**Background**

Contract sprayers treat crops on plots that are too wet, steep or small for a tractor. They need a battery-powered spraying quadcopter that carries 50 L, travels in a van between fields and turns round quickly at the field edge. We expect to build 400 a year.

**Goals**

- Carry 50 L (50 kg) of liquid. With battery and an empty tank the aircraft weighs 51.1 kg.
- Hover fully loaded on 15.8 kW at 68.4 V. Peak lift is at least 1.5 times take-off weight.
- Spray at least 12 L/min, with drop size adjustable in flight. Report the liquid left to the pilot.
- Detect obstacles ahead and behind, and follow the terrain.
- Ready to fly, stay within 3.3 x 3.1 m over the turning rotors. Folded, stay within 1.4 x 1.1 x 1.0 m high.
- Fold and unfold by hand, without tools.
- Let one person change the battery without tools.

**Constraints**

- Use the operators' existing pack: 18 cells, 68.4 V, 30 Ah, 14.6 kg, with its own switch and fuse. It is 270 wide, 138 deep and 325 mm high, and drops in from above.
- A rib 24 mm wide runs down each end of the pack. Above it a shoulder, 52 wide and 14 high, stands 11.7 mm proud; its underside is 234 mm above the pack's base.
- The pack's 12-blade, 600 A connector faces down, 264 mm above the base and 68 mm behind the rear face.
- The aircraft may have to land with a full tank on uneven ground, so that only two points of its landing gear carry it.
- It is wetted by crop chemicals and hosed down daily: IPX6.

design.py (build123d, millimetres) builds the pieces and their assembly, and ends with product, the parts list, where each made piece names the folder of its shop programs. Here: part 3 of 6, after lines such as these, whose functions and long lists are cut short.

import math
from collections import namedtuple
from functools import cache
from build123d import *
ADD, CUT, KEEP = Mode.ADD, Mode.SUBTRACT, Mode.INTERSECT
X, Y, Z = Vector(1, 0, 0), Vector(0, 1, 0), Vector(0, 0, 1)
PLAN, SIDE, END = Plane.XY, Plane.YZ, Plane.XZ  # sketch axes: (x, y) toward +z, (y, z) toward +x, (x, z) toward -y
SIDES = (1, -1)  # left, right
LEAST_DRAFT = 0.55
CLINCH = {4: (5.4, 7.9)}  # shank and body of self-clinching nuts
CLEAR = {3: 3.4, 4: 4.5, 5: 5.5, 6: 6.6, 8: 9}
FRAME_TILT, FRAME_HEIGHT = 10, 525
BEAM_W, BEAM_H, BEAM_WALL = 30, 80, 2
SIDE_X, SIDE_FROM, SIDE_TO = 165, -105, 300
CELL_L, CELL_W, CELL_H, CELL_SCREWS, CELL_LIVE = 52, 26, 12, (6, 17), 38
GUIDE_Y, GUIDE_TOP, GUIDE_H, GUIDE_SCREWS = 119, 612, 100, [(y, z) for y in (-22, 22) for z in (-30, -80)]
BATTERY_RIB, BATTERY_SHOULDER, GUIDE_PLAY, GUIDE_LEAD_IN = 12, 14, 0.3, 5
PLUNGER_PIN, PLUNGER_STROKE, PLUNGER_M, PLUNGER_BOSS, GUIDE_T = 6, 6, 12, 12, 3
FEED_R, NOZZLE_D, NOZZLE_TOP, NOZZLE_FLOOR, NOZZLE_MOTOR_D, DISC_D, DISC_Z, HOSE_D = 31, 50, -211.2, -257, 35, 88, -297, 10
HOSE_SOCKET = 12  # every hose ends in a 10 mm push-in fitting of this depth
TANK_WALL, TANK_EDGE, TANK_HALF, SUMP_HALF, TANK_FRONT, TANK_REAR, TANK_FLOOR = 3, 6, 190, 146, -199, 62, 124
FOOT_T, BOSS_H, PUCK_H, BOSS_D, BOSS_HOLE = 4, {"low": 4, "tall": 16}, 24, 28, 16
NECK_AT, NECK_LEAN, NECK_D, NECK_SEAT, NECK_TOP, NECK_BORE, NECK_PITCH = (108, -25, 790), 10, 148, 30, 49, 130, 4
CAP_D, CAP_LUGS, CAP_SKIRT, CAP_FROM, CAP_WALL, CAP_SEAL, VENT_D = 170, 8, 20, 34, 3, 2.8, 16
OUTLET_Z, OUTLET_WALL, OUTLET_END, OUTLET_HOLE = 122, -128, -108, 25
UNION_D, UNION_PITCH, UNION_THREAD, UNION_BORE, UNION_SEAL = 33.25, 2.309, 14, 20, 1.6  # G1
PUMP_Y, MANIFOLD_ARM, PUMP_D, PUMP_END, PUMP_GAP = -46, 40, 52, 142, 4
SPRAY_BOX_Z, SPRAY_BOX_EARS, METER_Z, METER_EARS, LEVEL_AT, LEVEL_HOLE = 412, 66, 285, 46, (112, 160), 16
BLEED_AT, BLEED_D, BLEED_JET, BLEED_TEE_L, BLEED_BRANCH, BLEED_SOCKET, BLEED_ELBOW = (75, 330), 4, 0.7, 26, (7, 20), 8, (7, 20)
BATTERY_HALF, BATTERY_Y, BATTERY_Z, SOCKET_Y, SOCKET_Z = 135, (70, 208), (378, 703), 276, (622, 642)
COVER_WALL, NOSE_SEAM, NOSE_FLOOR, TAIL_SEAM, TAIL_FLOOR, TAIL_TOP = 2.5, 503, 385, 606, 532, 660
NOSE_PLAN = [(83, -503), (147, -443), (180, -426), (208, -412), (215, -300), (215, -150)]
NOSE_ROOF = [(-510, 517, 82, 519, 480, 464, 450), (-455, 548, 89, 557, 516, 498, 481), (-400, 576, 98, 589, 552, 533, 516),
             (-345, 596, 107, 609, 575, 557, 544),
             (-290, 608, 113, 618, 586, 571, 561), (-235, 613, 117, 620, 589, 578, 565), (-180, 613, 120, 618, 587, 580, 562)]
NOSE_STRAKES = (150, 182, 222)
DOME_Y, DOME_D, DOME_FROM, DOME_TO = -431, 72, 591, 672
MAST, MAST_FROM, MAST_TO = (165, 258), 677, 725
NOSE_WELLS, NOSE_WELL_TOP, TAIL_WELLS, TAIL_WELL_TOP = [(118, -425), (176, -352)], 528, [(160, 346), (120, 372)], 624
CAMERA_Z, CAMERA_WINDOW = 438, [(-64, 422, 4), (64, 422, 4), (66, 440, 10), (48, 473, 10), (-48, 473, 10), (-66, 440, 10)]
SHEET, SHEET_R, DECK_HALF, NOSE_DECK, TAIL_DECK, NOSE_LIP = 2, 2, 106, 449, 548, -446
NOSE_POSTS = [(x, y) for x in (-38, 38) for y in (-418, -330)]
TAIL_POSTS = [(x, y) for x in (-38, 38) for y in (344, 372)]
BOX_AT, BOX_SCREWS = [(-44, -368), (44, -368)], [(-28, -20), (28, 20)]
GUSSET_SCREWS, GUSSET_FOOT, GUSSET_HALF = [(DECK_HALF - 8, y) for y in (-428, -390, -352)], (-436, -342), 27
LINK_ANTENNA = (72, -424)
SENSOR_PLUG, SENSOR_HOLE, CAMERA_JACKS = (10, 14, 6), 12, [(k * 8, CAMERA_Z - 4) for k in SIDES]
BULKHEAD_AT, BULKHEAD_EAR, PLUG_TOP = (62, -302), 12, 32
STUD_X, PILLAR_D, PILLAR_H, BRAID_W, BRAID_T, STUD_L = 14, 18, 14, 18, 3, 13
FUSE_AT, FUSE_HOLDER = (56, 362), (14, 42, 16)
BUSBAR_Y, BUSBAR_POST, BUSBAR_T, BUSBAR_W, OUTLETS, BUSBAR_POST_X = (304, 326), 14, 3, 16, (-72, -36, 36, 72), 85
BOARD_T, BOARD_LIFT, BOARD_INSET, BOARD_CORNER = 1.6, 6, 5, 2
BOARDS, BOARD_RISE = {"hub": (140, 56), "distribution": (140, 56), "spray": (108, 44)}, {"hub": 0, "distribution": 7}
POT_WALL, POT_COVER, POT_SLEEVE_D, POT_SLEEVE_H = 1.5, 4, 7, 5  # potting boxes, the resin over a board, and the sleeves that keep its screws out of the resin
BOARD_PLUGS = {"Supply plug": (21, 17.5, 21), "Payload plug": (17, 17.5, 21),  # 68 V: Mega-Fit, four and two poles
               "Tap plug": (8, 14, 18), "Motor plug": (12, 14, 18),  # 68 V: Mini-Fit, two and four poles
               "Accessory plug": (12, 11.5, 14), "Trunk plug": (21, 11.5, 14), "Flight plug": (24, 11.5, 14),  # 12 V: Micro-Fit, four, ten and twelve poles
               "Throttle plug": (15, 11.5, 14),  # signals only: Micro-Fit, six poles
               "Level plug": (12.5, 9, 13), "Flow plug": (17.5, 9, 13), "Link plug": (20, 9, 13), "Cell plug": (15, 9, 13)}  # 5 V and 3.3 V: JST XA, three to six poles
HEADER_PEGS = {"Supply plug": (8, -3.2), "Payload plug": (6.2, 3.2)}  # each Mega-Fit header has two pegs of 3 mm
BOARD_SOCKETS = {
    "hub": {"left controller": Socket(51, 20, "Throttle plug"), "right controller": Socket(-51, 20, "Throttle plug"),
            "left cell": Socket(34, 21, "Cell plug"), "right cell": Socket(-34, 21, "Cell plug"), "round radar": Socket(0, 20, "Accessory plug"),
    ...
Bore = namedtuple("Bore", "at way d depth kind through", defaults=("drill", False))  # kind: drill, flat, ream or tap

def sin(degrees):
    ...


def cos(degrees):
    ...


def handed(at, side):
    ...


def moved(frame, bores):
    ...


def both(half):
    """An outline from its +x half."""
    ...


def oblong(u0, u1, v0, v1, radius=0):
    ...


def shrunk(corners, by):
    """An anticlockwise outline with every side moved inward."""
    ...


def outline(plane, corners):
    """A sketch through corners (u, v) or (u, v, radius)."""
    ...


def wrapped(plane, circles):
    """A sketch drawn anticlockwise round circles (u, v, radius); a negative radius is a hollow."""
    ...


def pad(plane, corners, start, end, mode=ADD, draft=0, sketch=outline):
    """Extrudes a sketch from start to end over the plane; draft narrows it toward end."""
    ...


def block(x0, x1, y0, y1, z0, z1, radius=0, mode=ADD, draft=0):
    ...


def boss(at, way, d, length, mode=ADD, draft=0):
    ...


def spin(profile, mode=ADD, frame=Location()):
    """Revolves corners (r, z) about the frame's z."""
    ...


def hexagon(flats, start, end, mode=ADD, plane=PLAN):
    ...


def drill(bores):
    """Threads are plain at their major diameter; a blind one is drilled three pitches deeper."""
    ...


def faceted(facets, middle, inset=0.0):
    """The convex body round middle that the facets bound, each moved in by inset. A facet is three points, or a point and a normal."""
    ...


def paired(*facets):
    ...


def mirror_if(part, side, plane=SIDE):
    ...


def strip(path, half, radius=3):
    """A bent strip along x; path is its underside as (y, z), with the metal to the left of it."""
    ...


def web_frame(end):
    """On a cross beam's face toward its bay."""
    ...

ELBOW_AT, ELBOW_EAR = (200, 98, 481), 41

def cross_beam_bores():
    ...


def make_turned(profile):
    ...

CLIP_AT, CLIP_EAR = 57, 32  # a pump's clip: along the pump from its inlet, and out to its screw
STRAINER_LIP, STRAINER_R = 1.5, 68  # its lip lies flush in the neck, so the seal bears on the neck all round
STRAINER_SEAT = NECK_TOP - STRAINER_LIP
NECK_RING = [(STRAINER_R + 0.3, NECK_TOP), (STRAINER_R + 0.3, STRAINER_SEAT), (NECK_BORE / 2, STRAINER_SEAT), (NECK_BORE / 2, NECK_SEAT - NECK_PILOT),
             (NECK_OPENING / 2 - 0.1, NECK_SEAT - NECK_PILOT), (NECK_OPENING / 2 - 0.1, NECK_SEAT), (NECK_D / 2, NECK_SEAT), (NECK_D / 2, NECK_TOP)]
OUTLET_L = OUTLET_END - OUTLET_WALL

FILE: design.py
OUTLET_PROFILE = [(UNION_BORE / 2, -TANK_WALL), (OUTLET_HOLE / 2, -TANK_WALL), (OUTLET_HOLE / 2, 0), (UNION_D / 2, 0), (UNION_D / 2, OUTLET_L),
                  (UNION_BORE / 2, OUTLET_L)]


def make_neck_ring():
    """The cap's thread, welded on the neck."""
    return make_turned(NECK_RING)


def make_outlet_fitting():
    """A G1 nipple, spin-welded into the keel."""
    return make_turned(OUTLET_PROFILE)


CAP_UNDER = NECK_TOP + CAP_SEAL
CAP_TOP, CAP_DISH = CAP_UNDER + CAP_WALL, CAP_UNDER - 14
DISH_R, DISH_RIM, DISH_SEAT, SEAL_POCKET = 57.3, 61, CAP_UNDER + CAP_WALL / 2, 1.5


def female_thread(d, pitch, start, end, cut, pocket=0.0):
    """Corners of a threaded bore with a pocket for a seal at its end, or of the drafted bore that it is cut from."""
    moulded = lambda z: (d / 2 - 0.54 * pitch - 0.15 - (z - start) * sin(LEAST_DRAFT), z)
    if not cut:
        return [moulded(start), moulded(end)]
    return [(d / 2, start), (d / 2, end - pocket)] + [moulded(end - pocket), moulded(end)] * bool(pocket)


def make_filler_cap(threaded=True):
    """A threaded ring inside a lugged grip."""
    bore, rim = NECK_D / 2, CAP_D / 2
    with BuildPart() as cap:
        spin([(bore + 2.8, CAP_FROM), (bore + 3, CAP_UNDER), (rim - 3, CAP_UNDER), (rim - 2.6, CAP_SKIRT), (rim + 0.4, CAP_SKIRT), (rim, CAP_TOP, 2),
              (DISH_RIM, CAP_TOP),
              (DISH_RIM, DISH_SEAT), (DISH_R, DISH_SEAT), (DISH_R, CAP_UNDER),
              *female_thread(NECK_D, NECK_PITCH, CAP_FROM, CAP_UNDER, threaded, SEAL_POCKET)[::-1]])
        for k in range(CAP_LUGS):
            pad(PLAN.rotated((0, 0, 360 * k / CAP_LUGS)), [(rim - 2, -11), (rim + 1.8, -9), (rim + 1.8, 9), (rim - 2, 11), (rim - 1.2, 0)], CAP_SKIRT,
                CAP_TOP - 3, draft=0.6)
    return cap.part


def make_cap_dish():
    """The sunken middle of the cap, which carries the vent. It is spin-welded in."""
    return make_turned([(VENT_D / 2, CAP_DISH), (DISH_R - 12, CAP_DISH, 5), (DISH_R, CAP_UNDER), (DISH_R, DISH_SEAT), (DISH_RIM, DISH_SEAT),
                        (DISH_RIM, CAP_TOP),
                        (DISH_R - 1.3, CAP_TOP, 3), (DISH_R - 13.3, CAP_DISH + CAP_WALL, 3), (VENT_D / 2, CAP_DISH + CAP_WALL)])


def make_flat_ring(thickness, bore, outside, level):
    return make_sleeve(bore, outside, level, level + thickness)


CAP_SEAL_RING, UNION_SEAL_RING = (4, NECK_BORE + 2, NECK_D - 4.4, CAP_UNDER - 4), (2, UNION_BORE + 2, UNION_D - 3.25, UNION_SEAL / 2 - 1)


def make_cap_seal():
    """Closed-cell EPDM foam, which a hand can squeeze."""
    return make_flat_ring(*CAP_SEAL_RING)


def make_cap_vent():
    return make_turned([(2, CAP_DISH - 10), (VENT_D / 2, CAP_DISH - 10), (VENT_D / 2, CAP_DISH + CAP_WALL), (22, CAP_DISH + CAP_WALL),
                        (22, CAP_TOP, 2), (STRAP_EYE / 2, CAP_TOP), (STRAP_EYE / 2, CAP_TOP + STRAP_T), (STRAP_EYE / 2 + 1, CAP_TOP + STRAP_T),
                        (STRAP_EYE / 2 + 1, CAP_TOP + STRAP_T + 3, 2), (2, CAP_TOP + STRAP_T + 3)])


STRAP_T, STRAP_EYE, STRAP_L, STRAP_ANGLE, TETHER_D = 2, 22, 78, 16, 3
STRAP_OUTLINE = [(0, 0, 17), (STRAP_L, 0, 7)]


def make_cap_strap():
    """It turns on the vent's neck and carries the cap's tether."""
    with BuildPart() as strap:
        pad(PLAN, STRAP_OUTLINE, 0, STRAP_T, sketch=wrapped)
        for x, d in ((0, STRAP_EYE), (STRAP_L, TETHER_D + 1)):
            boss((x, 0, 0), Z, d, STRAP_T, CUT)
    return strap.part


STRAINER_FLOOR, STRAINER_SLOTS = NECK_TOP - 70, 13

def make_strainer():
    """A basket that hangs in the neck."""
    bore = NECK_BORE / 2 - 1
    with BuildPart() as basket:
        spin([(0, STRAINER_FLOOR), (bore - 8, STRAINER_FLOOR, 4), (bore, STRAINER_SEAT), (STRAINER_R, STRAINER_SEAT), (STRAINER_R, NECK_TOP),
              (bore - 1.4, NECK_TOP),
              (bore - 9.4, STRAINER_FLOOR + STRAINER_LIP, 2.5), (0, STRAINER_FLOOR + STRAINER_LIP)])
        for k in range(STRAINER_SLOTS):
            y = 7 * (k - STRAINER_SLOTS // 2)
            for side in SIDES:
                block(side * 2, side * round(math.sqrt(49 ** 2 - y * y)), y - 1, y + 1, STRAINER_FLOOR - 1, STRAINER_FLOOR + 2, mode=CUT)
    return basket.part


def make_strainer_mesh():
    """Welded over the basket's slots."""
    return make_turned(oblong(0, 51, STRAINER_FLOOR + STRAINER_LIP, STRAINER_FLOOR + STRAINER_LIP + 0.5))


def union_face(way):
    """Where a port of the manifold ends; z points out of it."""
    reach = PUMP_Y - OUTLET_END - UNION_SEAL if way == -Y else MANIFOLD_ARM
    return Plane(Vector(0, PUMP_Y, OUTLET_Z) + way * reach, z_dir=way).location


MANIFOLD_PORTS = (-Y, X, -X, Y)
MANIFOLD_BORE, NUT_HALF = 25.6, 13
# A union's tail carries a captive nut. Its whole end face is spin-welded to the ledge of a shallow socket in the manifold
TAIL_D, COLLAR, TAIL_FREE, TAIL_SOCKET = 27, (UNION_D - 3.25, 3), 9, 3
TAIL_PROFILE = [(UNION_BORE / 2, -TAIL_FREE - TAIL_SOCKET), (TAIL_D / 2, -TAIL_FREE - TAIL_SOCKET), (TAIL_D / 2, -COLLAR[1]),
                (COLLAR[0] / 2, -COLLAR[1]),
                (COLLAR[0] / 2, 0), (UNION_BORE / 2, 0)]


def manifold_end(way):
    return union_face(way).position - way * (TAIL_FREE * (way != Y))


SCREEN_L = (manifold_end(Y) - manifold_end(-Y)).length - 2 * TAIL_SOCKET


def manifold_bore(way, mode=CUT):
    """The screen's chamber is cored from the drain port, and the other three cores shut off on it."""
    end = manifold_end(way)
    if way == Y:
        boss(end, -way, MANIFOLD_BORE, SCREEN_L, mode, 0.6)
    else:
        boss(end, -way, UNION_BORE + 0.06, MANIFOLD_ARM - TAIL_FREE, mode, 0.6)
        boss(end, -way, TAIL_D + 0.06, TAIL_SOCKET, mode, 0.6)


def make_manifold():
    with BuildPart() as cross:
        for way in MANIFOLD_PORTS:
            boss(manifold_end(way), -way, UNION_D if way.Y else UNION_BORE + 7, (manifold_end(way) - Vector(0, PUMP_Y, OUTLET_Z)).length)
            boss(manifold_end(way), -way, UNION_D, 2 * TAIL_SOCKET)
            boss(manifold_end(way) - way * 2 * TAIL_SOCKET, -way, UNION_D, 4, draft=45)
        for way in MANIFOLD_PORTS:
            manifold_bore(way)
    return cross.part


def make_suction_screen():
    """All liquid passes from inside it to the pumps; it comes out by the drain port. The mesh over its four windows is left off."""
    with BuildPart() as cage:
        spin([(8.5, 0), (12.6, 0), (12.6, -4), (9.7, -4), (9.7, 4 - SCREEN_L), (11.8, 4 - SCREEN_L), (11.8, -SCREEN_L), (8.5, -SCREEN_L)])
        with PolarLocations(0, 2, 0, 180), Locations((0, 0, -SCREEN_L / 2)):
            Box(30, 10.5, SCREEN_L - 10, mode=CUT)
    return cage.part


def grip_ribs(start, end):
    for k in range(12):
        pad(PLAN.rotated((0, 0, 30 * k)), oblong(UNION_D / 2 + 2, UNION_D / 2 + 6, -1.5, 1.5), start, end, draft=0.6)


def make_union_tail():
    return make_turned(TAIL_PROFILE)


def make_union_nut(threaded=True):
    floor, top = COLLAR[1], COLLAR[1] + 3
    with BuildPart() as nut:
        spin([(UNION_D / 2 + 3.2, -NUT_HALF), (UNION_D / 2 + 3, top, 2), (TAIL_D / 2 + 0.15, top), (TAIL_D / 2 + 0.2, floor),
              *female_thread(UNION_D, UNION_PITCH, -NUT_HALF, floor, threaded, SEAL_POCKET)[::-1]])
        grip_ribs(-NUT_HALF, floor)
    return nut.part


def make_drain_cap(threaded=True):
    with BuildPart() as cap:
        spin([(UNION_D / 2 + 3.2, -NUT_HALF), (UNION_D / 2 + 3, UNION_SEAL + 3, 2), (0, UNION_SEAL + 3), (0, UNION_SEAL),
              *female_thread(UNION_D, UNION_PITCH, -NUT_HALF, UNION_SEAL, threaded, SEAL_POCKET)[::-1]])
        grip_ribs(-NUT_HALF, 1)
    return cap.part


def make_union_seal():
    return make_flat_ring(*UNION_SEAL_RING)


PUMP_L, VOLUTE_Z, PUMP_OUTLET = PUMP_END - MANIFOLD_ARM - UNION_SEAL, 27, 44


def make_pump():
    """z runs out from the inlet; the outlet points along +y."""
    r = PUMP_D / 2
    with BuildPart() as pump:
        spin([(0, PUMP_L), (15, PUMP_L), (17, PUMP_L - 5), (r, PUMP_L - 6, 2), (r, PUMP_L - 16), (r - 3, PUMP_L - 17), (r - 3, 42), (r, 40), (r, 17, 3),
              (UNION_D / 2, 17), (UNION_D / 2, 0), (0, 0)])
        with PolarLocations(r - 1, 4, 45), Locations((0, 0, PUMP_L - 14)):
            Cylinder(4, 14)
        boss((0, 0, VOLUTE_Z), Y, 16, PUMP_OUTLET)
        spin([(0, 0), (UNION_BORE / 2, 0), (UNION_BORE / 2, 21), (21, 21), (21, 33), (4.03, 33), (4.03, 42), (13, 42), (13, 78), (0, 78)], CUT)
        boss((0, 0, VOLUTE_Z), Y, 8, PUMP_OUTLET, CUT)
        boss((0, PUMP_OUTLET, VOLUTE_Z), -Y, HOSE_D, HOSE_SOCKET, CUT)
    return pump.part


def make_pump_impeller():
    with BuildPart() as impeller:
        spin([(0, 26), (4, 26), (4, 30.5), (19, 30.5), (19, 32.95), (4, 32.95), (4, 42.05), (12.5, 42.05), (12.5, 77.9), (0, 77.9)])
        with PolarLocations(13, 6), Locations((0, 0, 26.5)):
            Box(12, 2, 9)
    return impeller.part


METER_PORT, METER_HALF, METER_Y = 16, 42, 14


def make_flow_meter():
    """On the tank's rear face, z pointing away from it."""
    with BuildPart() as meter:
        block(-METER_EARS - 7, METER_EARS + 7, -8, 8, 0, 3, 7)
        for side in SIDES:
            boss((side * 20, 0, 0), Z, 38, 26)
            boss((side * METER_PORT, -METER_HALF, METER_Y), Y, 16, 2 * METER_HALF)
            boss((side * METER_PORT, -METER_HALF, METER_Y), Y, 8, 2 * METER_HALF, CUT)
            for k in SIDES:
                boss((side * METER_PORT, k * METER_HALF, METER_Y), Y * -k, HOSE_D, HOSE_SOCKET, CUT)
            boss((side * METER_EARS, 0, 0), Z, CLEAR[5], 3, CUT)
    return meter.part


BUNG_STEM = [(5.5, -14), (7.1, -7), (7.1, -5), (6.7, -4.6), (6.7, 1.5)]  # its bead locks behind the bung


def make_level_sensor():
    return make_turned([(0, -14), *BUNG_STEM, (14, 1.5), (14, 6, 2), (0, 6)])


def make_bleed_tee():
    """z runs along the flow, from the pump's outlet; the branch points along +y."""
    along, reach = BLEED_BRANCH
    with BuildPart() as tee:
        boss((0, 0, 0), -Z, HOSE_D, HOSE_SOCKET)
        boss((0, 0, 0), Z, 16, BLEED_TEE_L)
        boss((0, 0, along), Y, 9, reach)
        boss((0, 0, -HOSE_SOCKET), Z, 7.5, HOSE_SOCKET + BLEED_TEE_L, CUT)
        boss((0, 0, BLEED_TEE_L), -Z, HOSE_D, HOSE_SOCKET, CUT)
        boss((0, 0, along), Y, BLEED_JET, reach, CUT)
        boss((0, reach, along), -Y, BLEED_D, BLEED_SOCKET, CUT)
    return tee.part


def make_bleed_elbow():
    """z points out of the tank, and the tube comes from -y."""
    out, reach = BLEED_ELBOW
    with BuildPart() as elbow:
        spin([(0, -14), *BUNG_STEM, (10, 1.5), (10, 2.5), (5, 2.5), (5, out + 4.5, 2), (0, out + 4.5)])
        boss((0, 0, out), -Y, 8, reach)
        boss((0, 0, out), -Z, 2.5, out + 14, CUT)
        boss((0, 1, out), -Y, 2.5, reach, CUT)
        boss((0, -reach, out), Y, BLEED_D, BLEED_SOCKET, CUT)
    return elbow.part


def board_holes(name):
    width, height = BOARDS[name]
    return [(kx * (width / 2 - BOARD_INSET), ky * (height / 2 - BOARD_INSET)) for kx in SIDES for ky in SIDES]


def make_board(name="hub"):
    width, height = BOARDS[name]
    with BuildPart() as board:
        block(-width / 2, width / 2, -height / 2, height / 2, 0, BOARD_T, BOARD_CORNER)
        drill([Bore((*at, BOARD_T), -Z, 3.2, BOARD_T, through=True) for at in board_holes(name)])
        for x, y, plug in BOARD_SOCKETS[name].values():
            if plug in HEADER_PEGS:
                drill([Bore((x + k * HEADER_PEGS[plug][0], y + HEADER_PEGS[plug][1], BOARD_T), -Z, 3, BOARD_T, through=True) for k in SIDES])
    return board.part


def make_board_plug(name):
    """Its rubber skirt goes over its socket and seals in a well of the resin; its latch is left off."""
    width, depth, height = BOARD_PLUGS[name]
    with BuildPart() as plug:
        block(-width / 2, width / 2, -depth / 2, depth / 2, 0, height, 1)
        block(0.8 - width / 2, width / 2 - 0.8, 0.8 - depth / 2, depth / 2 - 0.8, 0, height - 4.5, mode=CUT)
    return plug.part


def make_potting_box(width, depth, height, holes, hole_d):
    with BuildPart() as box:
        block(-width / 2 - POT_WALL, width / 2 + POT_WALL, -depth / 2 - POT_WALL, depth / 2 + POT_WALL, 0, height, 2 + POT_WALL)
        block(-width / 2, width / 2, -depth / 2, depth / 2, POT_WALL, height, 2, CUT)
        drill([Bore((*at, POT_WALL), -Z, hole_d, POT_WALL, through=True) for at in holes])
    return box.part


def make_board_box():
    return make_potting_box(*[size + 3 for size in BOARDS["hub"]], BOARD_LIFT + BOARD_T + POT_COVER + 0.5, board_holes("hub"), 4.3)


def make_board_potting(name="hub"):
    """Resin all round a board and over its parts, in the board's axes."""
    half_w, half_h = (size / 2 + 1.5 for size in BOARDS[name])
    top = BOARD_T + POT_COVER
    with BuildPart() as resin:
        if name == "spray":
            block(0.5 - half_w, half_w - 0.5, 0.5 - half_h, half_h - 0.5, top, 2 - SPRAY_BOARD_Z, 2.5)
            add(Pos(0, 0, -SPRAY_BOARD_Z) * make_spray_box(), mode=CUT)
        else:
            block(-half_w, half_w, -half_h, half_h, POT_WALL - BOARD_LIFT, top, 2)
        block(1.5 - half_w, half_w - 1.5, 1.5 - half_h, half_h - 1.5, 0, BOARD_T, BOARD_CORNER, CUT)
        for at in board_holes(name):
            under, over, height = (4.2, 5.8, 2.5) if name == "spray" else (POT_SLEEVE_D, POT_SLEEVE_D, POT_SLEEVE_H)
            boss((*at, 0), -Z, under, SPRAY_BOARD_Z, CUT)
            boss((*at, BOARD_T), Z, over, height, CUT)
        for x, y, plug in BOARD_SOCKETS[name].values():
            width, depth, _ = BOARD_PLUGS[plug]
            block(x - width / 2, x + width / 2, y - depth / 2, y + depth / 2, BOARD_T, top, 1, CUT)
    return resin.part


SPRAY_BOARD_Z, SPRAY_SPACER, LEAD_GROMMET, LEAD_SLOT, LEAD_PLATE_HALF = 10, 35, 9, 6.5, 23
SPRAY_LID_Z = 3 + SPRAY_SPACER


def make_spray_box():
    """The tray in which the spray board is potted."""
    half_w, half_h = (size / 2 + 1 for size in BOARDS["spray"])
    with BuildPart() as box:
        block(-half_w - 2.5, half_w + 2.5, -half_h - 2.5, half_h + 2.5, 0, 16, 5, draft=1)
        block(-SPRAY_BOX_EARS - 7, SPRAY_BOX_EARS + 7, -8, 8, 0, 3, 7, draft=1)
        block(-half_w, half_w, -half_h, half_h, 16, 2, 2.5, CUT, 1)
        for at in board_holes("spray"):
            boss((*at, 2), Z, 6.4, SPRAY_BOARD_Z - 2, draft=1)
            boss((*at, SPRAY_BOARD_Z), -Z, 2.4, SPRAY_BOARD_Z - 1, CUT, LEAST_DRAFT)
        for side in SIDES:
            boss((side * SPRAY_BOX_EARS, 0, 0), Z, CLEAR[5], 3, CUT)
    return box.part


def make_lead_plate():
    """Stands off the spray box and shields its plugs. Each finished lead is laid in by a slot, and held by a split grommet."""
    with BuildPart() as plate:
        block(-SPRAY_BOX_EARS - 7, SPRAY_BOX_EARS + 7, -LEAD_PLATE_HALF, LEAD_PLATE_HALF, 0, SHEET, 6)
        for x, y, _ in BOARD_SOCKETS["spray"].values():
            drill([Bore((x, y, SHEET), -Z, LEAD_GROMMET, SHEET, through=True)])
            block(x - LEAD_SLOT / 2, x + LEAD_SLOT / 2, y, math.copysign(LEAD_PLATE_HALF, y), 0, SHEET, mode=CUT)
        drill([Bore((side * SPRAY_BOX_EARS, 0, SHEET), -Z, CLEAR[5], SHEET, through=True) for side in SIDES])
    return plate.part


STUD_SPACER_BORE = [Bore((0, 0, SPRAY_SPACER), -Z, 5, 8, "tap")]


def make_stud_spacer():
    with BuildPart() as spacer:
        hexagon(8, 0, SPRAY_SPACER)
        boss((0, 0, 0), -Z, 5, 10)
        drill(STUD_SPACER_BORE)
    return spacer.part


CELL_BORE = [Bore((CELL_W / 2, CELL_LIVE, CELL_H / 2 + 0.5), -X, 5, CELL_W, "tap", True)]


def make_load_cell():
    with BuildPart() as cell:
        block(-CELL_W / 2, CELL_W / 2, 0, CELL_L, 0, CELL_H, 3)
        block(-20, 20, 23, 60, 0, 1, mode=CUT)
        block(-20, 20, -1, 23, CELL_H - 5, CELL_H, mode=CUT)
        drill([Bore((0, along, CELL_H - 5), -Z, CLEAR[4], CELL_H, through=True) for along in CELL_SCREWS] + CELL_BORE)
    return cell.part


FOOT_HALF, FOOT_TAB, FOOT_SLOT, FOOT_SCREW_Z, FOOT_SINK = 13, CELL_H - 1, 2, 0.5 - CELL_H / 2, 13.6


def make_tank_foot():
    """It lies on a cell's live end, and a screw from outboard clamps its slotted tab to the cell's side."""
    inner = CELL_W / 2
    with BuildPart() as foot:
        pad(END, [(-inner, 0), (inner, 0), (inner, 1 - FOOT_TAB), (inner + 1, -FOOT_TAB), (inner + FOOT_T, -FOOT_TAB), (inner + FOOT_T, FOOT_T), (-inner, FOOT_T)],
            -FOOT_HALF, FOOT_HALF)
        pad(SIDE, [(k * FOOT_SLOT, FOOT_SCREW_Z, CLEAR[5] / 2) for k in SIDES], inner, inner + FOOT_T, CUT, sketch=wrapped)
        boss((0, 0, 0), Z, CLEAR[6], FOOT_T, CUT)
        boss((0, 0, 0), Z, FOOT_SINK, FOOT_T, CUT, 45)
    return foot.part


PUCK_PROFILE = [(CLEAR[6] / 2, 0), (FOOT_HALF, 0), (FOOT_HALF, PUCK_H - 0.5), (FOOT_HALF - 0.5, PUCK_H), (CLEAR[6] / 2, PUCK_H)]
BOSS_INSERT = (7, 12)  # M6


def make_tank_puck():
    return make_turned(PUCK_PROFILE)


def boss_profile(kind):
    """From its face to the closed end that stands inside the tank."""
    height, hole, depth = BOSS_H[kind], BOSS_INSERT[0] / 2, BOSS_INSERT[1] + 2
    end = min(-TANK_WALL, height - depth - 4)
    return [(0, height - depth), (hole, height - depth), (hole, height), (BOSS_D / 2, height), (BOSS_D / 2, 0), (BOSS_HOLE / 2, 0), (BOSS_HOLE / 2, end + 0.5),
            (BOSS_HOLE / 2 - 0.5, end), (0, end)]


def make_tank_boss(kind="low"):
    """A blind plug for a brass insert; its flange is spin-welded to the wall."""
    return make_turned(boss_profile(kind))


def make_pump_clip():
    """A rubber-lined band round the pump's waist, in the axes of its boss."""
    foot, middle = BOSS_H["low"], PUMP_D / 2 + PUMP_GAP
    with BuildPart() as clip:
        boss((-7.5, CLIP_EAR, middle), X, 2 * (middle - foot) - 0.4, 15)
        block(-7.5, 7.5, -8, CLIP_EAR, foot, foot + 2)
        boss((-7.5, CLIP_EAR, middle), X, PUMP_D - 6, 15, CUT)
        boss((0, 0, foot), Z, CLEAR[6], 2, CUT)
    return clip.part


ELBOW_OUT = Vector(0.1, 0.85, 0.52).normalized()


def make_hose_elbow(side=1):
    x, y, z = ELBOW_AT
    with BuildPart() as elbow:
        with Locations(ELBOW_AT):
            Sphere(10)
        for way, length in ((-X, 24), (ELBOW_OUT, 34)):
            boss(ELBOW_AT, way, 15, length)
            boss(Vector(ELBOW_AT) + way * (length - 10), way, 18, 8)
        pad(SIDE, oblong(y - 7, y + 7, z + 5, z + ELBOW_EAR + 7, 3), SIDE_X + BEAM_W / 2, SIDE_X + BEAM_W / 2 + 3)
        for way, length in ((-X, 24), (ELBOW_OUT, 34)):
            boss(Vector(ELBOW_AT) - way * 3, way, 7, length + 3, CUT)
            boss(Vector(ELBOW_AT) + way * length, -way, HOSE_D, HOSE_SOCKET, CUT)
        boss((x, y, z + ELBOW_EAR), -X, CLEAR[4], 30, CUT)
    return mirror_if(elbow.part, side)


# ---------------------------------------------------------------- covers

def well(at, floor, top):
    """A screw well of a tray, hollow from below."""
    boss((*at, top), -Z, 14, top - floor, draft=-1)


def well_hollow(at, top):
    boss((*at, top - COVER_WALL), -Z, 9.5, 200, CUT, -1)
    boss((*at, top), -Z, 4.4, COVER_WALL, CUT)


def all_wells(wells):
    return [(side * x, y) for x, y in wells for side in SIDES]


def screw_posts(wells, foot, roof):
    """Posts under a cover's roof for tapping screws."""
    with BuildPart() as posts:
        for at in all_wells(wells):
            boss((*at, foot), Z, 8, 80, draft=-0.6)
            boss((*at, foot), Z, 3.5, 80, CUT, LEAST_DRAFT)
        add(roof, mode=KEEP)
    return posts.part


@cache
def nose_skin(inset=0.0):
    drop = 1.25 * inset
    with BuildPart() as skin:
        for y, middle, ridge_x, ridge, *strakes in NOSE_ROOF:
            half = [(NOSE_STRAKES[-1], 430), *[(x, z - drop) for x, z in zip(NOSE_STRAKES, strakes)][::-1], (ridge_x, ridge - drop),
                    (ridge_x - 16, middle - drop)]
            add(outline(END.offset(-y), both(half)))
        loft()
        pad(PLAN, shrunk(both(NOSE_PLAN), inset), NOSE_SEAM - 2 * inset, 640, KEEP, 2)
        spin([(0, NOSE_SEAM + 10), (DOME_D / 2 + 5 - inset, NOSE_SEAM + 10), (DOME_D / 2 + 1 - inset, DOME_FROM - inset), (0, DOME_FROM - inset)],
             frame=Pos(0, DOME_Y))
    return skin.part


NOSE_NOTCH = [(-342, NOSE_SEAM - 10), (-340, NOSE_SEAM), (-312, 534), (-170, 538), (-170, NOSE_SEAM - 10)]
NOSE_OPENING = both([(100, -287), (196, -180), (230, -200), (230, -100)])
DOME_SCREWS = [(24 * cos(a), DOME_Y + 24 * sin(a)) for a in (30, 150, 270)]


def nose_notches():
    with BuildPart() as notches:
        for side in SIDES:
            pad(SIDE, NOSE_NOTCH, side * 205, side * 260)
    return notches.part


def make_nose_cover():
    with BuildPart() as cover:
        add(nose_skin())
        add(nose_skin(COVER_WALL), mode=CUT)
        add(screw_posts(NOSE_WELLS, NOSE_WELL_TOP, nose_skin(COVER_WALL / 2)))
        add(nose_notches(), mode=CUT)
        pad(PLAN, NOSE_OPENING, NOSE_SEAM - 10, 660, CUT)
        drill([Bore((*at, DOME_FROM), -Z, CLEAR[3], COVER_WALL, through=True)
               for at in DOME_SCREWS] + [Bore((0, DOME_Y, DOME_FROM), -Z, 16, COVER_WALL, through=True)])
    return cover.part


def seam(k):
    return (*NOSE_PLAN[k], NOSE_SEAM)


TRAY_REAR, TRAY_KNEE = -312, 418
NOSE_FACE = (seam(0), handed(seam(0), -1), (0, -474, TRAY_KNEE))
NOSE_KEEL = [((0, 0, 600), Z), ((0, 0, NOSE_FLOOR), Z), ((0, TRAY_REAR, NOSE_SEAM), (0, 1, -0.05)), NOSE_FACE,
             ((0, -474, TRAY_KNEE), (9, -474, TRAY_KNEE), (0, -430, NOSE_FLOOR)),
             *paired((seam(0), seam(1), (86, -473, TRAY_KNEE)), ((165, -400, NOSE_SEAM), (1, 0, -0.1)), ((138, -400, TRAY_KNEE), (1, 0, -0.9)),
                     ((112, -447, TRAY_KNEE), (0.6, -0.65, -1)))]
NOSE_WINGS = [((0, 0, 600), Z), ((0, 0, TRAY_KNEE - 3), Z), ((0, TRAY_REAR, NOSE_SEAM), (0, 1, -0.05)),
              *paired((seam(1), seam(3), (200, -390, TRAY_KNEE)), (seam(3), seam(4), (203, -390, TRAY_KNEE))), ((0, -446, NOSE_SEAM), (0, 1, 0.3))]
NOSE_TRAY_NOTCH = [(-368, NOSE_SEAM + 5), (-362, 457), (-335, 455), (-330, 440), (-290, 440), (-290, NOSE_SEAM + 5)]


@cache
def nose_tray_skin(inset=0.0):
    with BuildPart() as skin:
        add(faceted(NOSE_KEEL, (0, -400, 480), inset))
        add(faceted(NOSE_WINGS, (0, -380, 480), inset))
    return skin.part


def tray_shell(skin, seam_z, wells, floor, well_top):
    add(skin())
    add(skin(COVER_WALL), mode=CUT)
    split(bisect_by=PLAN.offset(seam_z), keep=Keep.BOTTOM)
    with BuildPart() as tubes:
        for at in all_wells(wells):
            well(at, floor, well_top)
        add(skin(COVER_WALL / 2), mode=KEEP)
    add(tubes.part)
    for at in all_wells(wells):
        well_hollow(at, well_top)


def nose_tray_notches():
    with BuildPart() as notches:
        for side in SIDES:
            pad(SIDE, NOSE_TRAY_NOTCH, side * 192, side * 260)
        block(-260, 260, -326, -250, 440, NOSE_SEAM + 5)
    return notches.part


def make_nose_tray():
    with BuildPart() as tray:
        tray_shell(nose_tray_skin, NOSE_SEAM, NOSE_WELLS, NOSE_FLOOR, NOSE_WELL_TOP)
        add(nose_tray_notches(), mode=CUT)
        pad(END, CAMERA_WINDOW, 462, 520, CUT)
        drill([Bore((*at, NOSE_FLOOR), Z, CLEAR[4], COVER_WALL, through=True)
               for at in NOSE_POSTS] + [Bore((0, LEAD_HOLE_Y["front"], NOSE_FLOOR), Z, FLOOR_HOLE, COVER_WALL, through=True)])
    return tray.part


TAIL_HALF, TAIL_FRONT, TAIL_REAR, TAIL_CORNER = 206, 150, 402, ((206, 356, TAIL_SEAM), (0.64, 0.77))
TAIL_HOOD = [((0, 0, TAIL_TOP), Z), ((0, 0, 560), Z), ((0, TAIL_FRONT, TAIL_SEAM), (0, 1, -0.06)), ((0, TAIL_FRONT, 628), (0, 1, -1.7)),
             ((0, TAIL_REAR, TAIL_SEAM), (0, 1, 0.06)), ((0, TAIL_REAR, 628), (0, 1, 2.1)),
             *paired(((TAIL_HALF, 0, TAIL_SEAM), (1, 0, 0.06)), ((TAIL_HALF, 0, 634), (1, 0, 1.35)), (TAIL_CORNER[0], (*TAIL_CORNER[1], 0.06)),
                     ((TAIL_HALF, 170, TAIL_SEAM), (1, -1, 0.1)))]
TAIL_PAN = [((0, 0, 660), Z), ((0, 0, TAIL_FLOOR), Z), ((0, 324, TAIL_SEAM), (0, 1, 0.05)), ((0, TAIL_REAR, TAIL_SEAM), (0, 1, -0.16)),
            *paired(((TAIL_HALF, 0, TAIL_SEAM), (1, 0, -0.3)), (TAIL_CORNER[0], (*TAIL_CORNER[1], -0.2)))]
TAIL_OPENING = both([(151, 100), (151, 213, 4), (66, 213, 4), (66, 301, 6)])
TAIL_NOTCH = [(200, TAIL_SEAM - 5), (212, 626), (308, 626), (322, TAIL_SEAM - 5)]


@cache
def tail_skin(inset=0.0):
    with BuildPart() as skin:
        add(faceted(TAIL_HOOD, (0, 300, 620), inset))
        for side in SIDES:
            spin([(0, 630), (33 - inset, 630), (29 - inset, MAST_FROM - inset, 3 - inset), (0, MAST_FROM - inset)], frame=Pos(side * MAST[0], MAST[1]))
    return skin.part


def tail_notch():
    with BuildPart() as notch:
        pad(SIDE, TAIL_NOTCH, -260, 260)
    return notch.part


def make_tail_cover():
    with BuildPart() as cover:
        add(tail_skin())
        add(tail_skin(COVER_WALL), mode=CUT)
        split(bisect_by=PLAN.offset(TAIL_SEAM), keep=Keep.TOP)
        add(screw_posts(TAIL_WELLS, TAIL_WELL_TOP, tail_skin(COVER_WALL / 2)))
        pad(PLAN, TAIL_OPENING, TAIL_SEAM - 5, TAIL_TOP + 5, CUT)
        add(tail_notch(), mode=CUT)
        drill([Bore((side * MAST[0], MAST[1], MAST_FROM), -Z, 12.5, COVER_WALL, through=True) for side in SIDES])
    return cover.part


@cache
def tail_tray_skin(inset=0.0):
    return faceted(TAIL_PAN, (0, 360, 580), inset)


def tail_tray_notch():
    with BuildPart() as notch:
        block(-260, 260, 280, 333, TAIL_DECK - 3, TAIL_SEAM + 5)
    return notch.part


def make_tail_tray():
    with BuildPart() as tray:
        tray_shell(tail_tray_skin, TAIL_SEAM, TAIL_WELLS, TAIL_FLOOR, TAIL_WELL_TOP)
        add(tail_tray_notch(), mode=CUT)
        drill([Bore((*at, TAIL_FLOOR), Z, CLEAR[4], COVER_WALL, through=True)
               for at in TAIL_POSTS] + [Bore((0, LEAD_HOLE_Y["rear"], TAIL_FLOOR), Z, FLOOR_HOLE, COVER_WALL, through=True)])
    return tray.part


# ---------------------------------------------------------------- bays

def on_web(end, z):
    """The point (y, z) of a cross beam's bay face."""
    face = web_frame(end).position
    return face.Y - (z - face.Z) * sin(FRAME_TILT) / cos(FRAME_TILT), z


CAMERA_SCREWS, BEZEL_BACK = [(-30, CAMERA_Z - 4), (30, CAMERA_Z - 4)], 2
SOCKET_SCREWS = [(x, SOCKET_Y + y) for x in (-48, 48) for y in (-10, 10)]
BUSBAR_POSTS = [(side * BUSBAR_POST_X, y) for side in SIDES for y in BUSBAR_Y]
BULKHEAD_SCREWS = [(side * BULKHEAD_AT[0] + k * BULKHEAD_EAR, BULKHEAD_AT[1]) for side in SIDES for k in SIDES]
POLE = (BUSBAR_Y[1] - BUSBAR_Y[0]) / 2
LEAD_HOLE_Y, DECK_HOLE_Y, FLOOR_HOLE, DECK_HOLE = {"front": -360, "rear": 362}, {"front": -320, "rear": 362}, 16, 18
# Each deck is cut back to let the looms and the battery's terminals past: corners of the left cut, and the heights it spans.
DECK_CUTS = {"front": [([(DECK_HALF + 1, GUSSET_FOOT[1] + 2), (84, -330), (84, -268), (DECK_HALF + 1, -262)], 400, 460)],
             "rear": [([(70, 385), (95, 345), (95, 300), (85, 290), (85, 266), (89, 261), (DECK_HALF + 1, 261), (DECK_HALF + 1, 385)],
                       TAIL_DECK - 5, TAIL_DECK + 5),
                      ([(62, SOCKET_Y + 22), (62, 262), (DECK_HALF + 1, 252), (DECK_HALF + 1, SOCKET_Y + 22)], SOCKET_Z[0] - 5, SOCKET_Z[0] + 5),
                      ([(0, SOCKET_Y + 22), (0, SOCKET_Y + 8), (32, SOCKET_Y + 8), (32, SOCKET_Y + 22)], SOCKET_Z[0] - 5, SOCKET_Z[0] + 5)]}
BOX_BORES = [Bore((*at, 0), Z, 4, 7, "tap") for at in BOX_SCREWS]


def deck_path(end):
    if end == "front":
        return [(NOSE_LIP, CAMERA_Z - 16), (NOSE_LIP, NOSE_DECK), on_web(end, NOSE_DECK), on_web(end, 527)]
    return [(SOCKET_Y + 18, SOCKET_Z[0]), on_web(end, SOCKET_Z[0]), on_web(end, TAIL_DECK), (384, TAIL_DECK)]


def deck_bores(end):
    sheet = dict(depth=SHEET, through=True)
    web = [Bore((*b.at[:2], SHEET), -Z, CLEAR[5], **sheet) for b in cross_beam_bores()]
    board = "hub" if end == "front" else "distribution"
    web += [Bore((x, y + BOARD_RISE[board], SHEET), -Z, 4.2, **sheet) for x, y in board_holes(board)]
    if end == "front":
        floor = NOSE_POSTS + BULKHEAD_SCREWS + [(x + u, y + v) for x, y in BOX_AT for u, v in BOX_SCREWS] + all_wells(GUSSET_SCREWS)
        rest = [Bore((*at, NOSE_DECK), Z, CLEAR[4], **sheet) for at in floor] + [Bore((0, DECK_HOLE_Y[end], NOSE_DECK), Z, DECK_HOLE, **sheet)]
        rest += [Bore((side * BULKHEAD_AT[0], BULKHEAD_AT[1] + k * POLE, NOSE_DECK), Z, 10, **sheet) for side in SIDES for k in SIDES]
        rest += [Bore((*at, NOSE_DECK), Z, CLEAR[6], **sheet) for at in all_wells([LINK_ANTENNA])]
        rest += [Bore((x, NOSE_LIP, z), -Y, CLEAR[4], **sheet) for x, z in CAMERA_SCREWS]
        rest += [Bore((x, NOSE_LIP, z), -Y, SENSOR_HOLE, **sheet) for x, z in CAMERA_JACKS]
    else:
        rest = [Bore((*at, TAIL_DECK), Z, CLEAR[4], **sheet) for at in TAIL_POSTS + BUSBAR_POSTS] + [Bore((0, DECK_HOLE_Y[end], TAIL_DECK), Z,
                                                                                                          DECK_HOLE, **sheet)]
        rest += [Bore((FUSE_AT[0], FUSE_AT[1] + b.at[1], TAIL_DECK), Z, CLEAR[4], **sheet) for b in FUSE_BORES]
        rest += [Bore((*at, SOCKET_Z[0]), -Z, CLINCH[4][0], **sheet) for at in SOCKET_SCREWS]
    return moved(web_frame(end), web) + rest


def make_deck(end="front"):
    with BuildPart() as deck:
        strip(deck_path(end), DECK_HALF)
        for corners, low, high in DECK_CUTS[end]:
            for side in SIDES:
                pad(PLAN, [(side * x, y) for x, y in corners], low, high, CUT)
        drill(deck_bores(end))
    return deck.part


def bent_edge(plane, reach, start, end):
    """A right-angled bend on the plane's y axis, from start to end along z, whose flange runs out to x = -reach."""
    rise = SHEET + SHEET_R
    pad(plane, [(0, rise + 1), (0, 0, rise), (-reach, 0), (-reach, SHEET), (-SHEET, SHEET, SHEET_R), (-SHEET, rise + 1)], start, end)


def gusset_planes():
    """The faces on which the left gusset's flanges lie: the deck's floor, and its web. y points away from each."""
    outer = DECK_HALF + SHEET
    return Plane((outer, 0, NOSE_DECK + SHEET), X, -Y), Plane(web_frame("front") * Plane((outer, 0, SHEET), X, -Y).location)


def make_deck_gusset(side=1):
    """Ties the nose deck to the cross beam, so that the flight controller moves with the frame."""
    (floor, web), rise = gusset_planes(), SHEET + SHEET_R
    at_web = lambda up, out: tuple(web.from_local_coords((0, out, -up)))[1:]
    foot, front = NOSE_DECK + SHEET + rise, GUSSET_FOOT[0]
    with BuildPart() as gusset:
        pad(SIDE, [at_web(GUSSET_HALF, rise), at_web(-GUSSET_HALF - 7, rise), (-262, foot), (front, foot), (front, foot + 10, 4), (-292, 486, 30),
                   (*at_web(GUSSET_HALF, rise + 10), 4)], DECK_HALF, DECK_HALF + SHEET)
        bent_edge(floor, 18, -GUSSET_FOOT[1], -front)
        bent_edge(web, 34, -GUSSET_HALF, GUSSET_HALF)
        drill([Bore((*at, NOSE_DECK + SHEET), Z, CLEAR[4], SHEET, through=True) for at in GUSSET_SCREWS])
        drill(moved(web_frame("front") * Pos(0, 0, 2 * SHEET), cross_beam_bores()[:4]))
    return mirror_if(gusset.part, side)


LINK_STUD = 10


def make_link_antenna():
    """Hangs under the nose deck, inside the plastic tray."""
    return make_turned([(0, LINK_STUD), (3, LINK_STUD), (3, 0), (5, 0), (4, -52, 3), (0, -52)])


def sensor_socket(at, way):
    return Bore(at, way, 8, SENSOR_PLUG[2] + 1, "flat")


def make_sensor_plug():
    """An M8 round plug with a screwed ring; it passes the grommets on its lead's way."""
    d, length, thread_l = SENSOR_PLUG
    return make_turned([(0, -thread_l), (4, -thread_l), (4, 0), (d / 2, 0), (d / 2, length - 4), (d / 2 - 2, length), (0, length)])


RADAR_W, RADAR_H, RADAR_T, RADAR_SCREWS = 106, 92, 16, [(-30, 0), (30, 0)]
RADAR_BORES = [Bore((*at, 0), Z, 4, 7, "tap") for at in RADAR_SCREWS]
RADAR_SOCKET = [sensor_socket((0, 0, 0), Z)]
RADAR_AT = {"front": Plane((0, -448, 352), X, -Y), "rear": Plane((0, 392, 478), -X, Y), "terrain": Plane((0, 282, 436), X, -Z)}
BRACKET_HALF, RADAR_CHEEK = 44, (-442, -400, 348)
TERRAIN_SCREWS = [(x * 0.6, y) for x, y in RADAR_SCREWS]

def radar_bracket_path(end):
    y, z = RADAR_AT[end].origin.Y, RADAR_AT[end].origin.Z
    if end == "front":
        return [(-312, NOSE_FLOOR), (y, NOSE_FLOOR), (y, z - 14)]
    return [(RADAR_AT["terrain"].origin.Y - 12, RADAR_AT["terrain"].origin.Z), (y, RADAR_AT["terrain"].origin.Z), (y, TAIL_FLOOR), (330, TAIL_FLOOR)]


def make_radar_bracket(end="front"):
    sheet = dict(depth=SHEET, through=True)
    posts, floor = (NOSE_POSTS, NOSE_FLOOR) if end == "front" else (TAIL_POSTS, TAIL_FLOOR)
    with BuildPart() as bracket:
        strip(radar_bracket_path(end), BRACKET_HALF + 4 * (end == "rear"))
        if end == "front":  # a triangular cheek on each side, behind the radar
            front, rear, low = RADAR_CHEEK
            outer = BRACKET_HALF + SHEET + SHEET_R
            with BuildPart() as cheek:
                bent_edge(Plane((outer, 0, floor), X, Y), SHEET + SHEET_R + 1, front, rear)
                pad(SIDE, [(front, floor - 4), (rear, floor - 4), (rear, floor - 10), (front + 6, low), (front, low)], outer - SHEET, outer)
            add(mirror_if(cheek.part, -1))
        else:  # a driver reaches the fixing screws through the lower flange
            drill([Bore((*at, RADAR_AT["terrain"].origin.Z), Z, 10, **sheet) for at in posts])
        drill([Bore((*at, floor), -Z, CLEAR[4], **sheet) for at in posts] + [Bore((0, LEAD_HOLE_Y[end], floor), -Z, FLOOR_HOLE, **sheet)])
        for name, screws in ((end, RADAR_SCREWS), ("terrain", TERRAIN_SCREWS))[:1 + (end == "rear")]:
            drill(moved(RADAR_AT[name].location, [Bore((*at, 0), -Z, CLEAR[4], **sheet) for at in screws] + [Bore((0, 0, 0), -Z, SENSOR_HOLE, **sheet)]))
    return bracket.part


def make_radar():
    with BuildPart() as radar:
        block(-RADAR_W / 2, RADAR_W / 2, -RADAR_H / 2, RADAR_H / 2, 0, RADAR_T, 4)
        chamfer(radar.faces().sort_by(Axis.Z)[-1].edges(), 1.5)
        with GridLocations(RADAR_W - 10, RADAR_H - 10, 2, 2), Locations((0, 0, RADAR_T)):
            Cylinder(2.5, 5, mode=CUT)
        drill(RADAR_BORES + RADAR_SOCKET)
    return radar.part


TERRAIN_BORES = [Bore((*at, 0), Z, 4, 7, "tap") for at in TERRAIN_SCREWS]


def make_terrain_radar():
    with BuildPart() as radar:
        block(-30, 30, -25, 25, 0, 14, 5, draft=5)
        drill(TERRAIN_BORES + RADAR_SOCKET)
    return radar.part


DOME_BORES = [Bore((*at, DOME_FROM), Z, 3, 7, "tap") for at in DOME_SCREWS]
DOME_SOCKET = [sensor_socket((0, DOME_Y, DOME_FROM), Z)]


def make_round_radar():
    with BuildPart() as radar:
        spin([(0, DOME_FROM), (DOME_D / 2 + 1, DOME_FROM), (DOME_D / 2 + 1, DOME_FROM + 6), (DOME_D / 2, DOME_FROM + 8),
              (DOME_D / 2 - 0.5, DOME_TO, 2.5), (0, DOME_TO)], frame=Pos(0, DOME_Y))
        for a in range(0, 360, 60):
            boss((38 * cos(a), DOME_Y + 38 * sin(a), DOME_FROM + 1), (-cos(a), -sin(a), 0), 5, 4, CUT)
        drill(DOME_BORES + DOME_SOCKET)
    return radar.part


def make_antenna():
    return make_turned([(0, -14), (6, -14), (6, 0), (22, 0), (19.5, MAST_TO - MAST_FROM, 3), (0, MAST_TO - MAST_FROM)])


CAMERA_BACK = -NOSE_LIP + SHEET + BEZEL_BACK
CAMERA_BORES = [Bore((x, -CAMERA_BACK, z), -Y, 4, 8, "tap") for x, z in CAMERA_SCREWS]
CAMERA_SOCKETS = [sensor_socket((x, -CAMERA_BACK, z), -Y) for x, z in CAMERA_JACKS]


def make_camera():
    with BuildPart() as camera:
        pad(END, both([(44, CAMERA_Z - 14, 6), (51, CAMERA_Z, 8), (38, CAMERA_Z + 17, 6)]), CAMERA_BACK, 482)
        boss((0, -482, CAMERA_Z), -Y, 22, 7, draft=10)
        boss((0, -489, CAMERA_Z), Y, 13, 1.5, CUT)
        for side in SIDES:
            boss((side * 32, -482, CAMERA_Z - 1), Y, 19, 5, CUT, 25)
        drill(CAMERA_BORES + CAMERA_SOCKETS)
    return camera.part


def make_camera_lamp():
    return make_turned([(0, 0), (7, 0), (7, 1), (4, 3, 5), (0, 3)])


def hood_room():
    return faceted([NOSE_FACE], (0, -400, 480), COVER_WALL + 0.3)


def make_camera_hood():
    """The black recess round the camera."""
    with BuildPart() as hood:
        for reach, inset, mode in ((CAMERA_BACK - BEZEL_BACK, -1, ADD), (CAMERA_BACK, 1, CUT)):
            pad(END, [(*at, c[2] - inset) for at, c in zip(shrunk(CAMERA_WINDOW, inset), CAMERA_WINDOW)], reach, reach + 60, mode, -1)
        add(hood_room(), mode=KEEP)
        drill([Bore((x, -CAMERA_BACK, z), Y, d, BEZEL_BACK, through=True)
               for (x, z), d in (*[(at, CLEAR[4]) for at in CAMERA_SCREWS], *[(at, SENSOR_HOLE) for at in CAMERA_JACKS])])
    return hood.part


def make_finned_box():
    with BuildPart() as box:
        block(-38, 38, -30, 30, 0, 24, 3)
        with GridLocations(7, 0, 10, 1), Locations((0, 0, 24)):
            Box(4, 70, 6, mode=CUT)
        drill(BOX_BORES)
    return box.part


BUSBAR_Z, BUSBAR_HALF, BUSBAR_RESIN = TAIL_DECK + SHEET + POT_WALL + BUSBAR_POST, BUSBAR_POST_X + 8, 12
BUSBAR_SEAT = Pos(0, sum(BUSBAR_Y) / 2, TAIL_DECK + SHEET)
BUSBAR_ROOM = (2 * BUSBAR_HALF + 3, 2 * POLE + BUSBAR_W + 4)


def make_busbar():
    with BuildPart() as bar:
        block(-BUSBAR_HALF, BUSBAR_HALF, -BUSBAR_W / 2, BUSBAR_W / 2, 0, BUSBAR_T, 2)
        for d, places in ((8.4, [STUD_X]), (CLEAR[5], OUTLETS), (CLEAR[4], (-BUSBAR_POST_X, BUSBAR_POST_X))):
            drill([Bore((x, 0, BUSBAR_T), -Z, d, BUSBAR_T, through=True) for x in places])
    return bar.part


def make_busbar_box():
    height = POT_WALL + BUSBAR_POST + BUSBAR_T + BUSBAR_RESIN + 0.5
    return make_potting_box(*BUSBAR_ROOM, height, [(x, y - sum(BUSBAR_Y) / 2) for x, y in BUSBAR_POSTS], CLEAR[4])


def make_busbar_potting():
    """Resin buries the bars and their screws; only the sockets' faces and the terminal pillars stand out of it."""
    (width, depth), middle, top = BUSBAR_ROOM, sum(BUSBAR_Y) / 2, BUSBAR_Z + BUSBAR_T
    with BuildPart() as resin:
        block(-width / 2, width / 2, middle - depth / 2, middle + depth / 2, BUSBAR_Z - BUSBAR_POST, top + BUSBAR_RESIN, 2)
        for x in OUTLETS:
            block(x - 7, x + 7, middle - POLE - 8, middle + POLE + 8, top, top + BUSBAR_RESIN, 3, CUT)
        for y in BUSBAR_Y:
            block(-BUSBAR_HALF, BUSBAR_HALF, y - BUSBAR_W / 2, y + BUSBAR_W / 2, BUSBAR_Z, top, 2, CUT)
            boss((STUD_X, y, top), Z, PILLAR_D, PILLAR_H, CUT)
            boss((STUD_X, y, BUSBAR_Z), -Z, 14.2, 4.6, CUT)
            for x in OUTLETS:
                boss((x, y, BUSBAR_Z), -Z, 9.6, 3, CUT)
        for at in BUSBAR_POSTS:
            boss((*at, BUSBAR_Z), -Z, 14, BUSBAR_POST, CUT)
            boss((*at, top), Z, 7.8, 2.4, CUT)
    return resin.part


def spacer_bores(length):
    depth = min(10, length / 2 - 0.5)
    return [Bore((0, 0, 0), Z, 4, depth, "tap", True), Bore((0, 0, length), -Z, 4, depth, "tap", True)]


def make_spacer(length, flats=8):
    with BuildPart() as spacer:
        hexagon(flats, 0, length)
        for b in spacer_bores(length):
            boss(b.at, b.way, b.d, b.depth, CUT)
    return spacer.part


POLE_BORES = [Bore((0, k * POLE, 0), Z, 5, 5.5, "tap", True) for k in SIDES]
JACK_BORE = [Bore((0, 0, 14), -Z, 4, 9, "tap")]  # a screw between the poles locks each plug in its socket


def make_power_socket():
    """Each pole is screwed to its bar from below. In every socket and plug the thick pole is minus."""
    with BuildPart() as socket:
        block(-7, 7, -POLE - 8, POLE + 8, 0, 14, 3)
        for k in SIDES:
            boss((0, k * POLE, 14), -Z, 7 + k, 7.5, CUT)
        drill(POLE_BORES + JACK_BORE)
    return socket.part


def make_power_plug():
    with BuildPart() as plug:
        block(-7, 7, -POLE - 8, POLE + 8, 14, PLUG_TOP, 3)
        for k in SIDES:
            boss((0, k * POLE, 14), -Z, 7 + k, 7)
        boss((0, 0, 14), Z, CLEAR[4], PLUG_TOP, CUT)
    return plug.part


BULKHEAD_BORES = [Bore((k * BULKHEAD_EAR, 0, 0), Z, 4, 6, "tap", True) for k in SIDES]


def make_bulkhead_socket():
    with BuildPart() as socket:
        block(-7, 7, -POLE - 8, POLE + 8, 0, 14, 3)
        block(-BULKHEAD_EAR - 5, BULKHEAD_EAR + 5, -5, 5, 0, 6, 4)
        for k in SIDES:
            boss((0, k * POLE, 14), -Z, 7 + k, 7.5, CUT)
        drill(BULKHEAD_BORES + JACK_BORE)
    return socket.part


PILLAR_TOP, TERMINAL_Z = BUSBAR_Z + BUSBAR_T + PILLAR_H, SOCKET_Z[0] + 2
BOOT_H = STUD_L - BRAID_T + 2.5
FUSE_BORES = [Bore((0, k * 12, 0), Z, 4, 7, "tap") for k in SIDES]


def make_terminal_pillar():
    """Tapped M8 right through."""
    return make_sleeve(8, PILLAR_D, 0, PILLAR_H)


def make_battery_braid():
    """Sleeved between its pressed palms; it gives with the deck's and the socket's errors."""
    reach, half, t = STUD_X + BRAID_W / 2, BRAID_T / 2, BRAID_T
    with BuildPart() as braid:
        pad(END, [(reach, PILLAR_TOP), (reach, PILLAR_TOP + t), (half, PILLAR_TOP + t, t), (half, TERMINAL_Z + t, 2 * t), (-reach, TERMINAL_Z + t),
                  (-reach, TERMINAL_Z), (-half, TERMINAL_Z, t), (-half, PILLAR_TOP, 2 * t)], -BRAID_W / 2, BRAID_W / 2)
        drill([Bore((x, 0, z), Z, CLEAR[8], t, through=True) for x, z in ((STUD_X, PILLAR_TOP), (-STUD_X, TERMINAL_Z))])
    return braid.part


def make_terminal_boot():
    """Pushed over a nut, whose corners hold it."""
    return make_turned([(7.3, 0), (9, 0), (9, BOOT_H, 2), (0, BOOT_H), (0, BOOT_H - 1.5), (7.3, BOOT_H - 1.5)])


def make_fuse_holder():
    width, length, height = FUSE_HOLDER
    with BuildPart() as holder:
        block(-width / 2, width / 2, -length / 2, length / 2, 0, height, 3)
        boss((0, length / 2, height / 2), Y, 11, 3)  # the fuse comes out by this screw cap
        drill(FUSE_BORES)
    return holder.part


SOCKET_SEAT = SOCKET_Z[1] - 5
SOCKET_SCREW_BORES = [Bore((*at, SOCKET_SEAT), -Z, CLEAR[4], SOCKET_SEAT - SOCKET_Z[0], through=True) for at in SOCKET_SCREWS]
SOCKET_BLADES, BLADE_PITCH, GUIDE_PIN_X, GUIDE_PIN_H = 12, 7, 50, 24
SOCKET_STUDS = [(-STUD_X, y, TERMINAL_Z) for y in BUSBAR_Y]


def make_battery_socket():
    with BuildPart() as socket:
        block(-58, 58, SOCKET_Y - 18, SOCKET_Y + 18, *SOCKET_Z, 4)
        with Locations((0, SOCKET_Y, SOCKET_Z[1] + 6)), GridLocations(BLADE_PITCH, 0, SOCKET_BLADES, 1):
            Box(1.5, 14, 12)
        for side in SIDES:  # tapered pins meet the pack before the blades do
            spin([(0, 0), (3, 0), (3, GUIDE_PIN_H - 8), (1, GUIDE_PIN_H), (0, GUIDE_PIN_H)], frame=Pos(side * GUIDE_PIN_X, SOCKET_Y, SOCKET_Z[1]))
        block(-STUD_X - 13, -STUD_X + 9, SOCKET_Y + 11, BUSBAR_Y[1] + 10, TERMINAL_Z - 12, TERMINAL_Z, 3)
        for at in SOCKET_STUDS:
            boss(at, Z, 8, STUD_L)
        drill(SOCKET_SCREW_BORES + [Bore(b.at, Z, 8, SOCKET_Z[1] - SOCKET_SEAT, "flat") for b in SOCKET_SCREW_BORES])
    return socket.part


def make_battery():
    (front, rear), (under, top), middle = BATTERY_Y, BATTERY_Z, sum(BATTERY_Y) / 2
    with BuildPart() as pack:
        block(-BATTERY_HALF, BATTERY_HALF, front, rear, under, top, 10)
        chamfer(pack.faces().sort_by(Axis.Z)[-1].edges(), 4)
        for z in (under + 10, top - 18):  # seams of the floor and the lid
            block(-BATTERY_HALF, BATTERY_HALF, front, rear, z, z + 1, mode=CUT)
            block(1 - BATTERY_HALF, BATTERY_HALF - 1, front + 1, rear - 1, z, z + 1, 9)
        block(-62, 62, rear - 20, SOCKET_Y + 21, SOCKET_Z[1], top - 4, 8)
        for side in SIDES:  # ribs that run in the guides, and shoulders that sit on them
            block(side * (BATTERY_HALF - 2), side * (BATTERY_HALF + 6), GUIDE_Y - BATTERY_RIB, GUIDE_Y + BATTERY_RIB, under, GUIDE_TOP + 2)
            block(side * (BATTERY_HALF - 2), side * (SIDE_X - BEAM_W / 2 - GUIDE_T - GUIDE_PLAY), GUIDE_Y - 26, GUIDE_Y + 26, GUIDE_TOP, GUIDE_TOP + BATTERY_SHOULDER)
            boss((side * GUIDE_PIN_X, SOCKET_Y, SOCKET_Z[1]), Z, 6.2, GUIDE_PIN_H + 1, CUT)
            for z in (640, 655, 670):
                block(side * (BATTERY_HALF - 1), side * (BATTERY_HALF + 2), front + 14, rear - 14, z, z + 2, mode=CUT)
            for y in (front, rear - 26):  # a guard on each upper corner
                block(side * (BATTERY_HALF - 26), side * (BATTERY_HALF + 0.5), y - 0.5, y + 26.5, top - 28, top + 1, 9)
            for k in range(8):  # vents in the lid
                block(side * (44 + 7 * k), side * (47 + 7 * k), front + 7, front + 27, top - 2, top, mode=CUT)
            boss((side * 112, middle, top), -Z, 14, 0.6, CUT)  # caps over the handle's screws
        block(-75, 75, middle - 38, middle + 38, top - 26, top, 12, CUT)
        pad(END, both([(100, top - 2), (90, top + 7, 4), (40, top + 12, 60)]), -middle - 13, -middle + 13)
        boss((0, SOCKET_Y - 20, top - 4), Z, 18, 2)  # its switch is the aircraft's hard stop
        with Locations((0, SOCKET_Y, SOCKET_Z[1] + 6.5)), GridLocations(BLADE_PITCH, 0, SOCKET_BLADES, 1):
            Box(1.8, 15, 13, mode=CUT)
    return pack.part
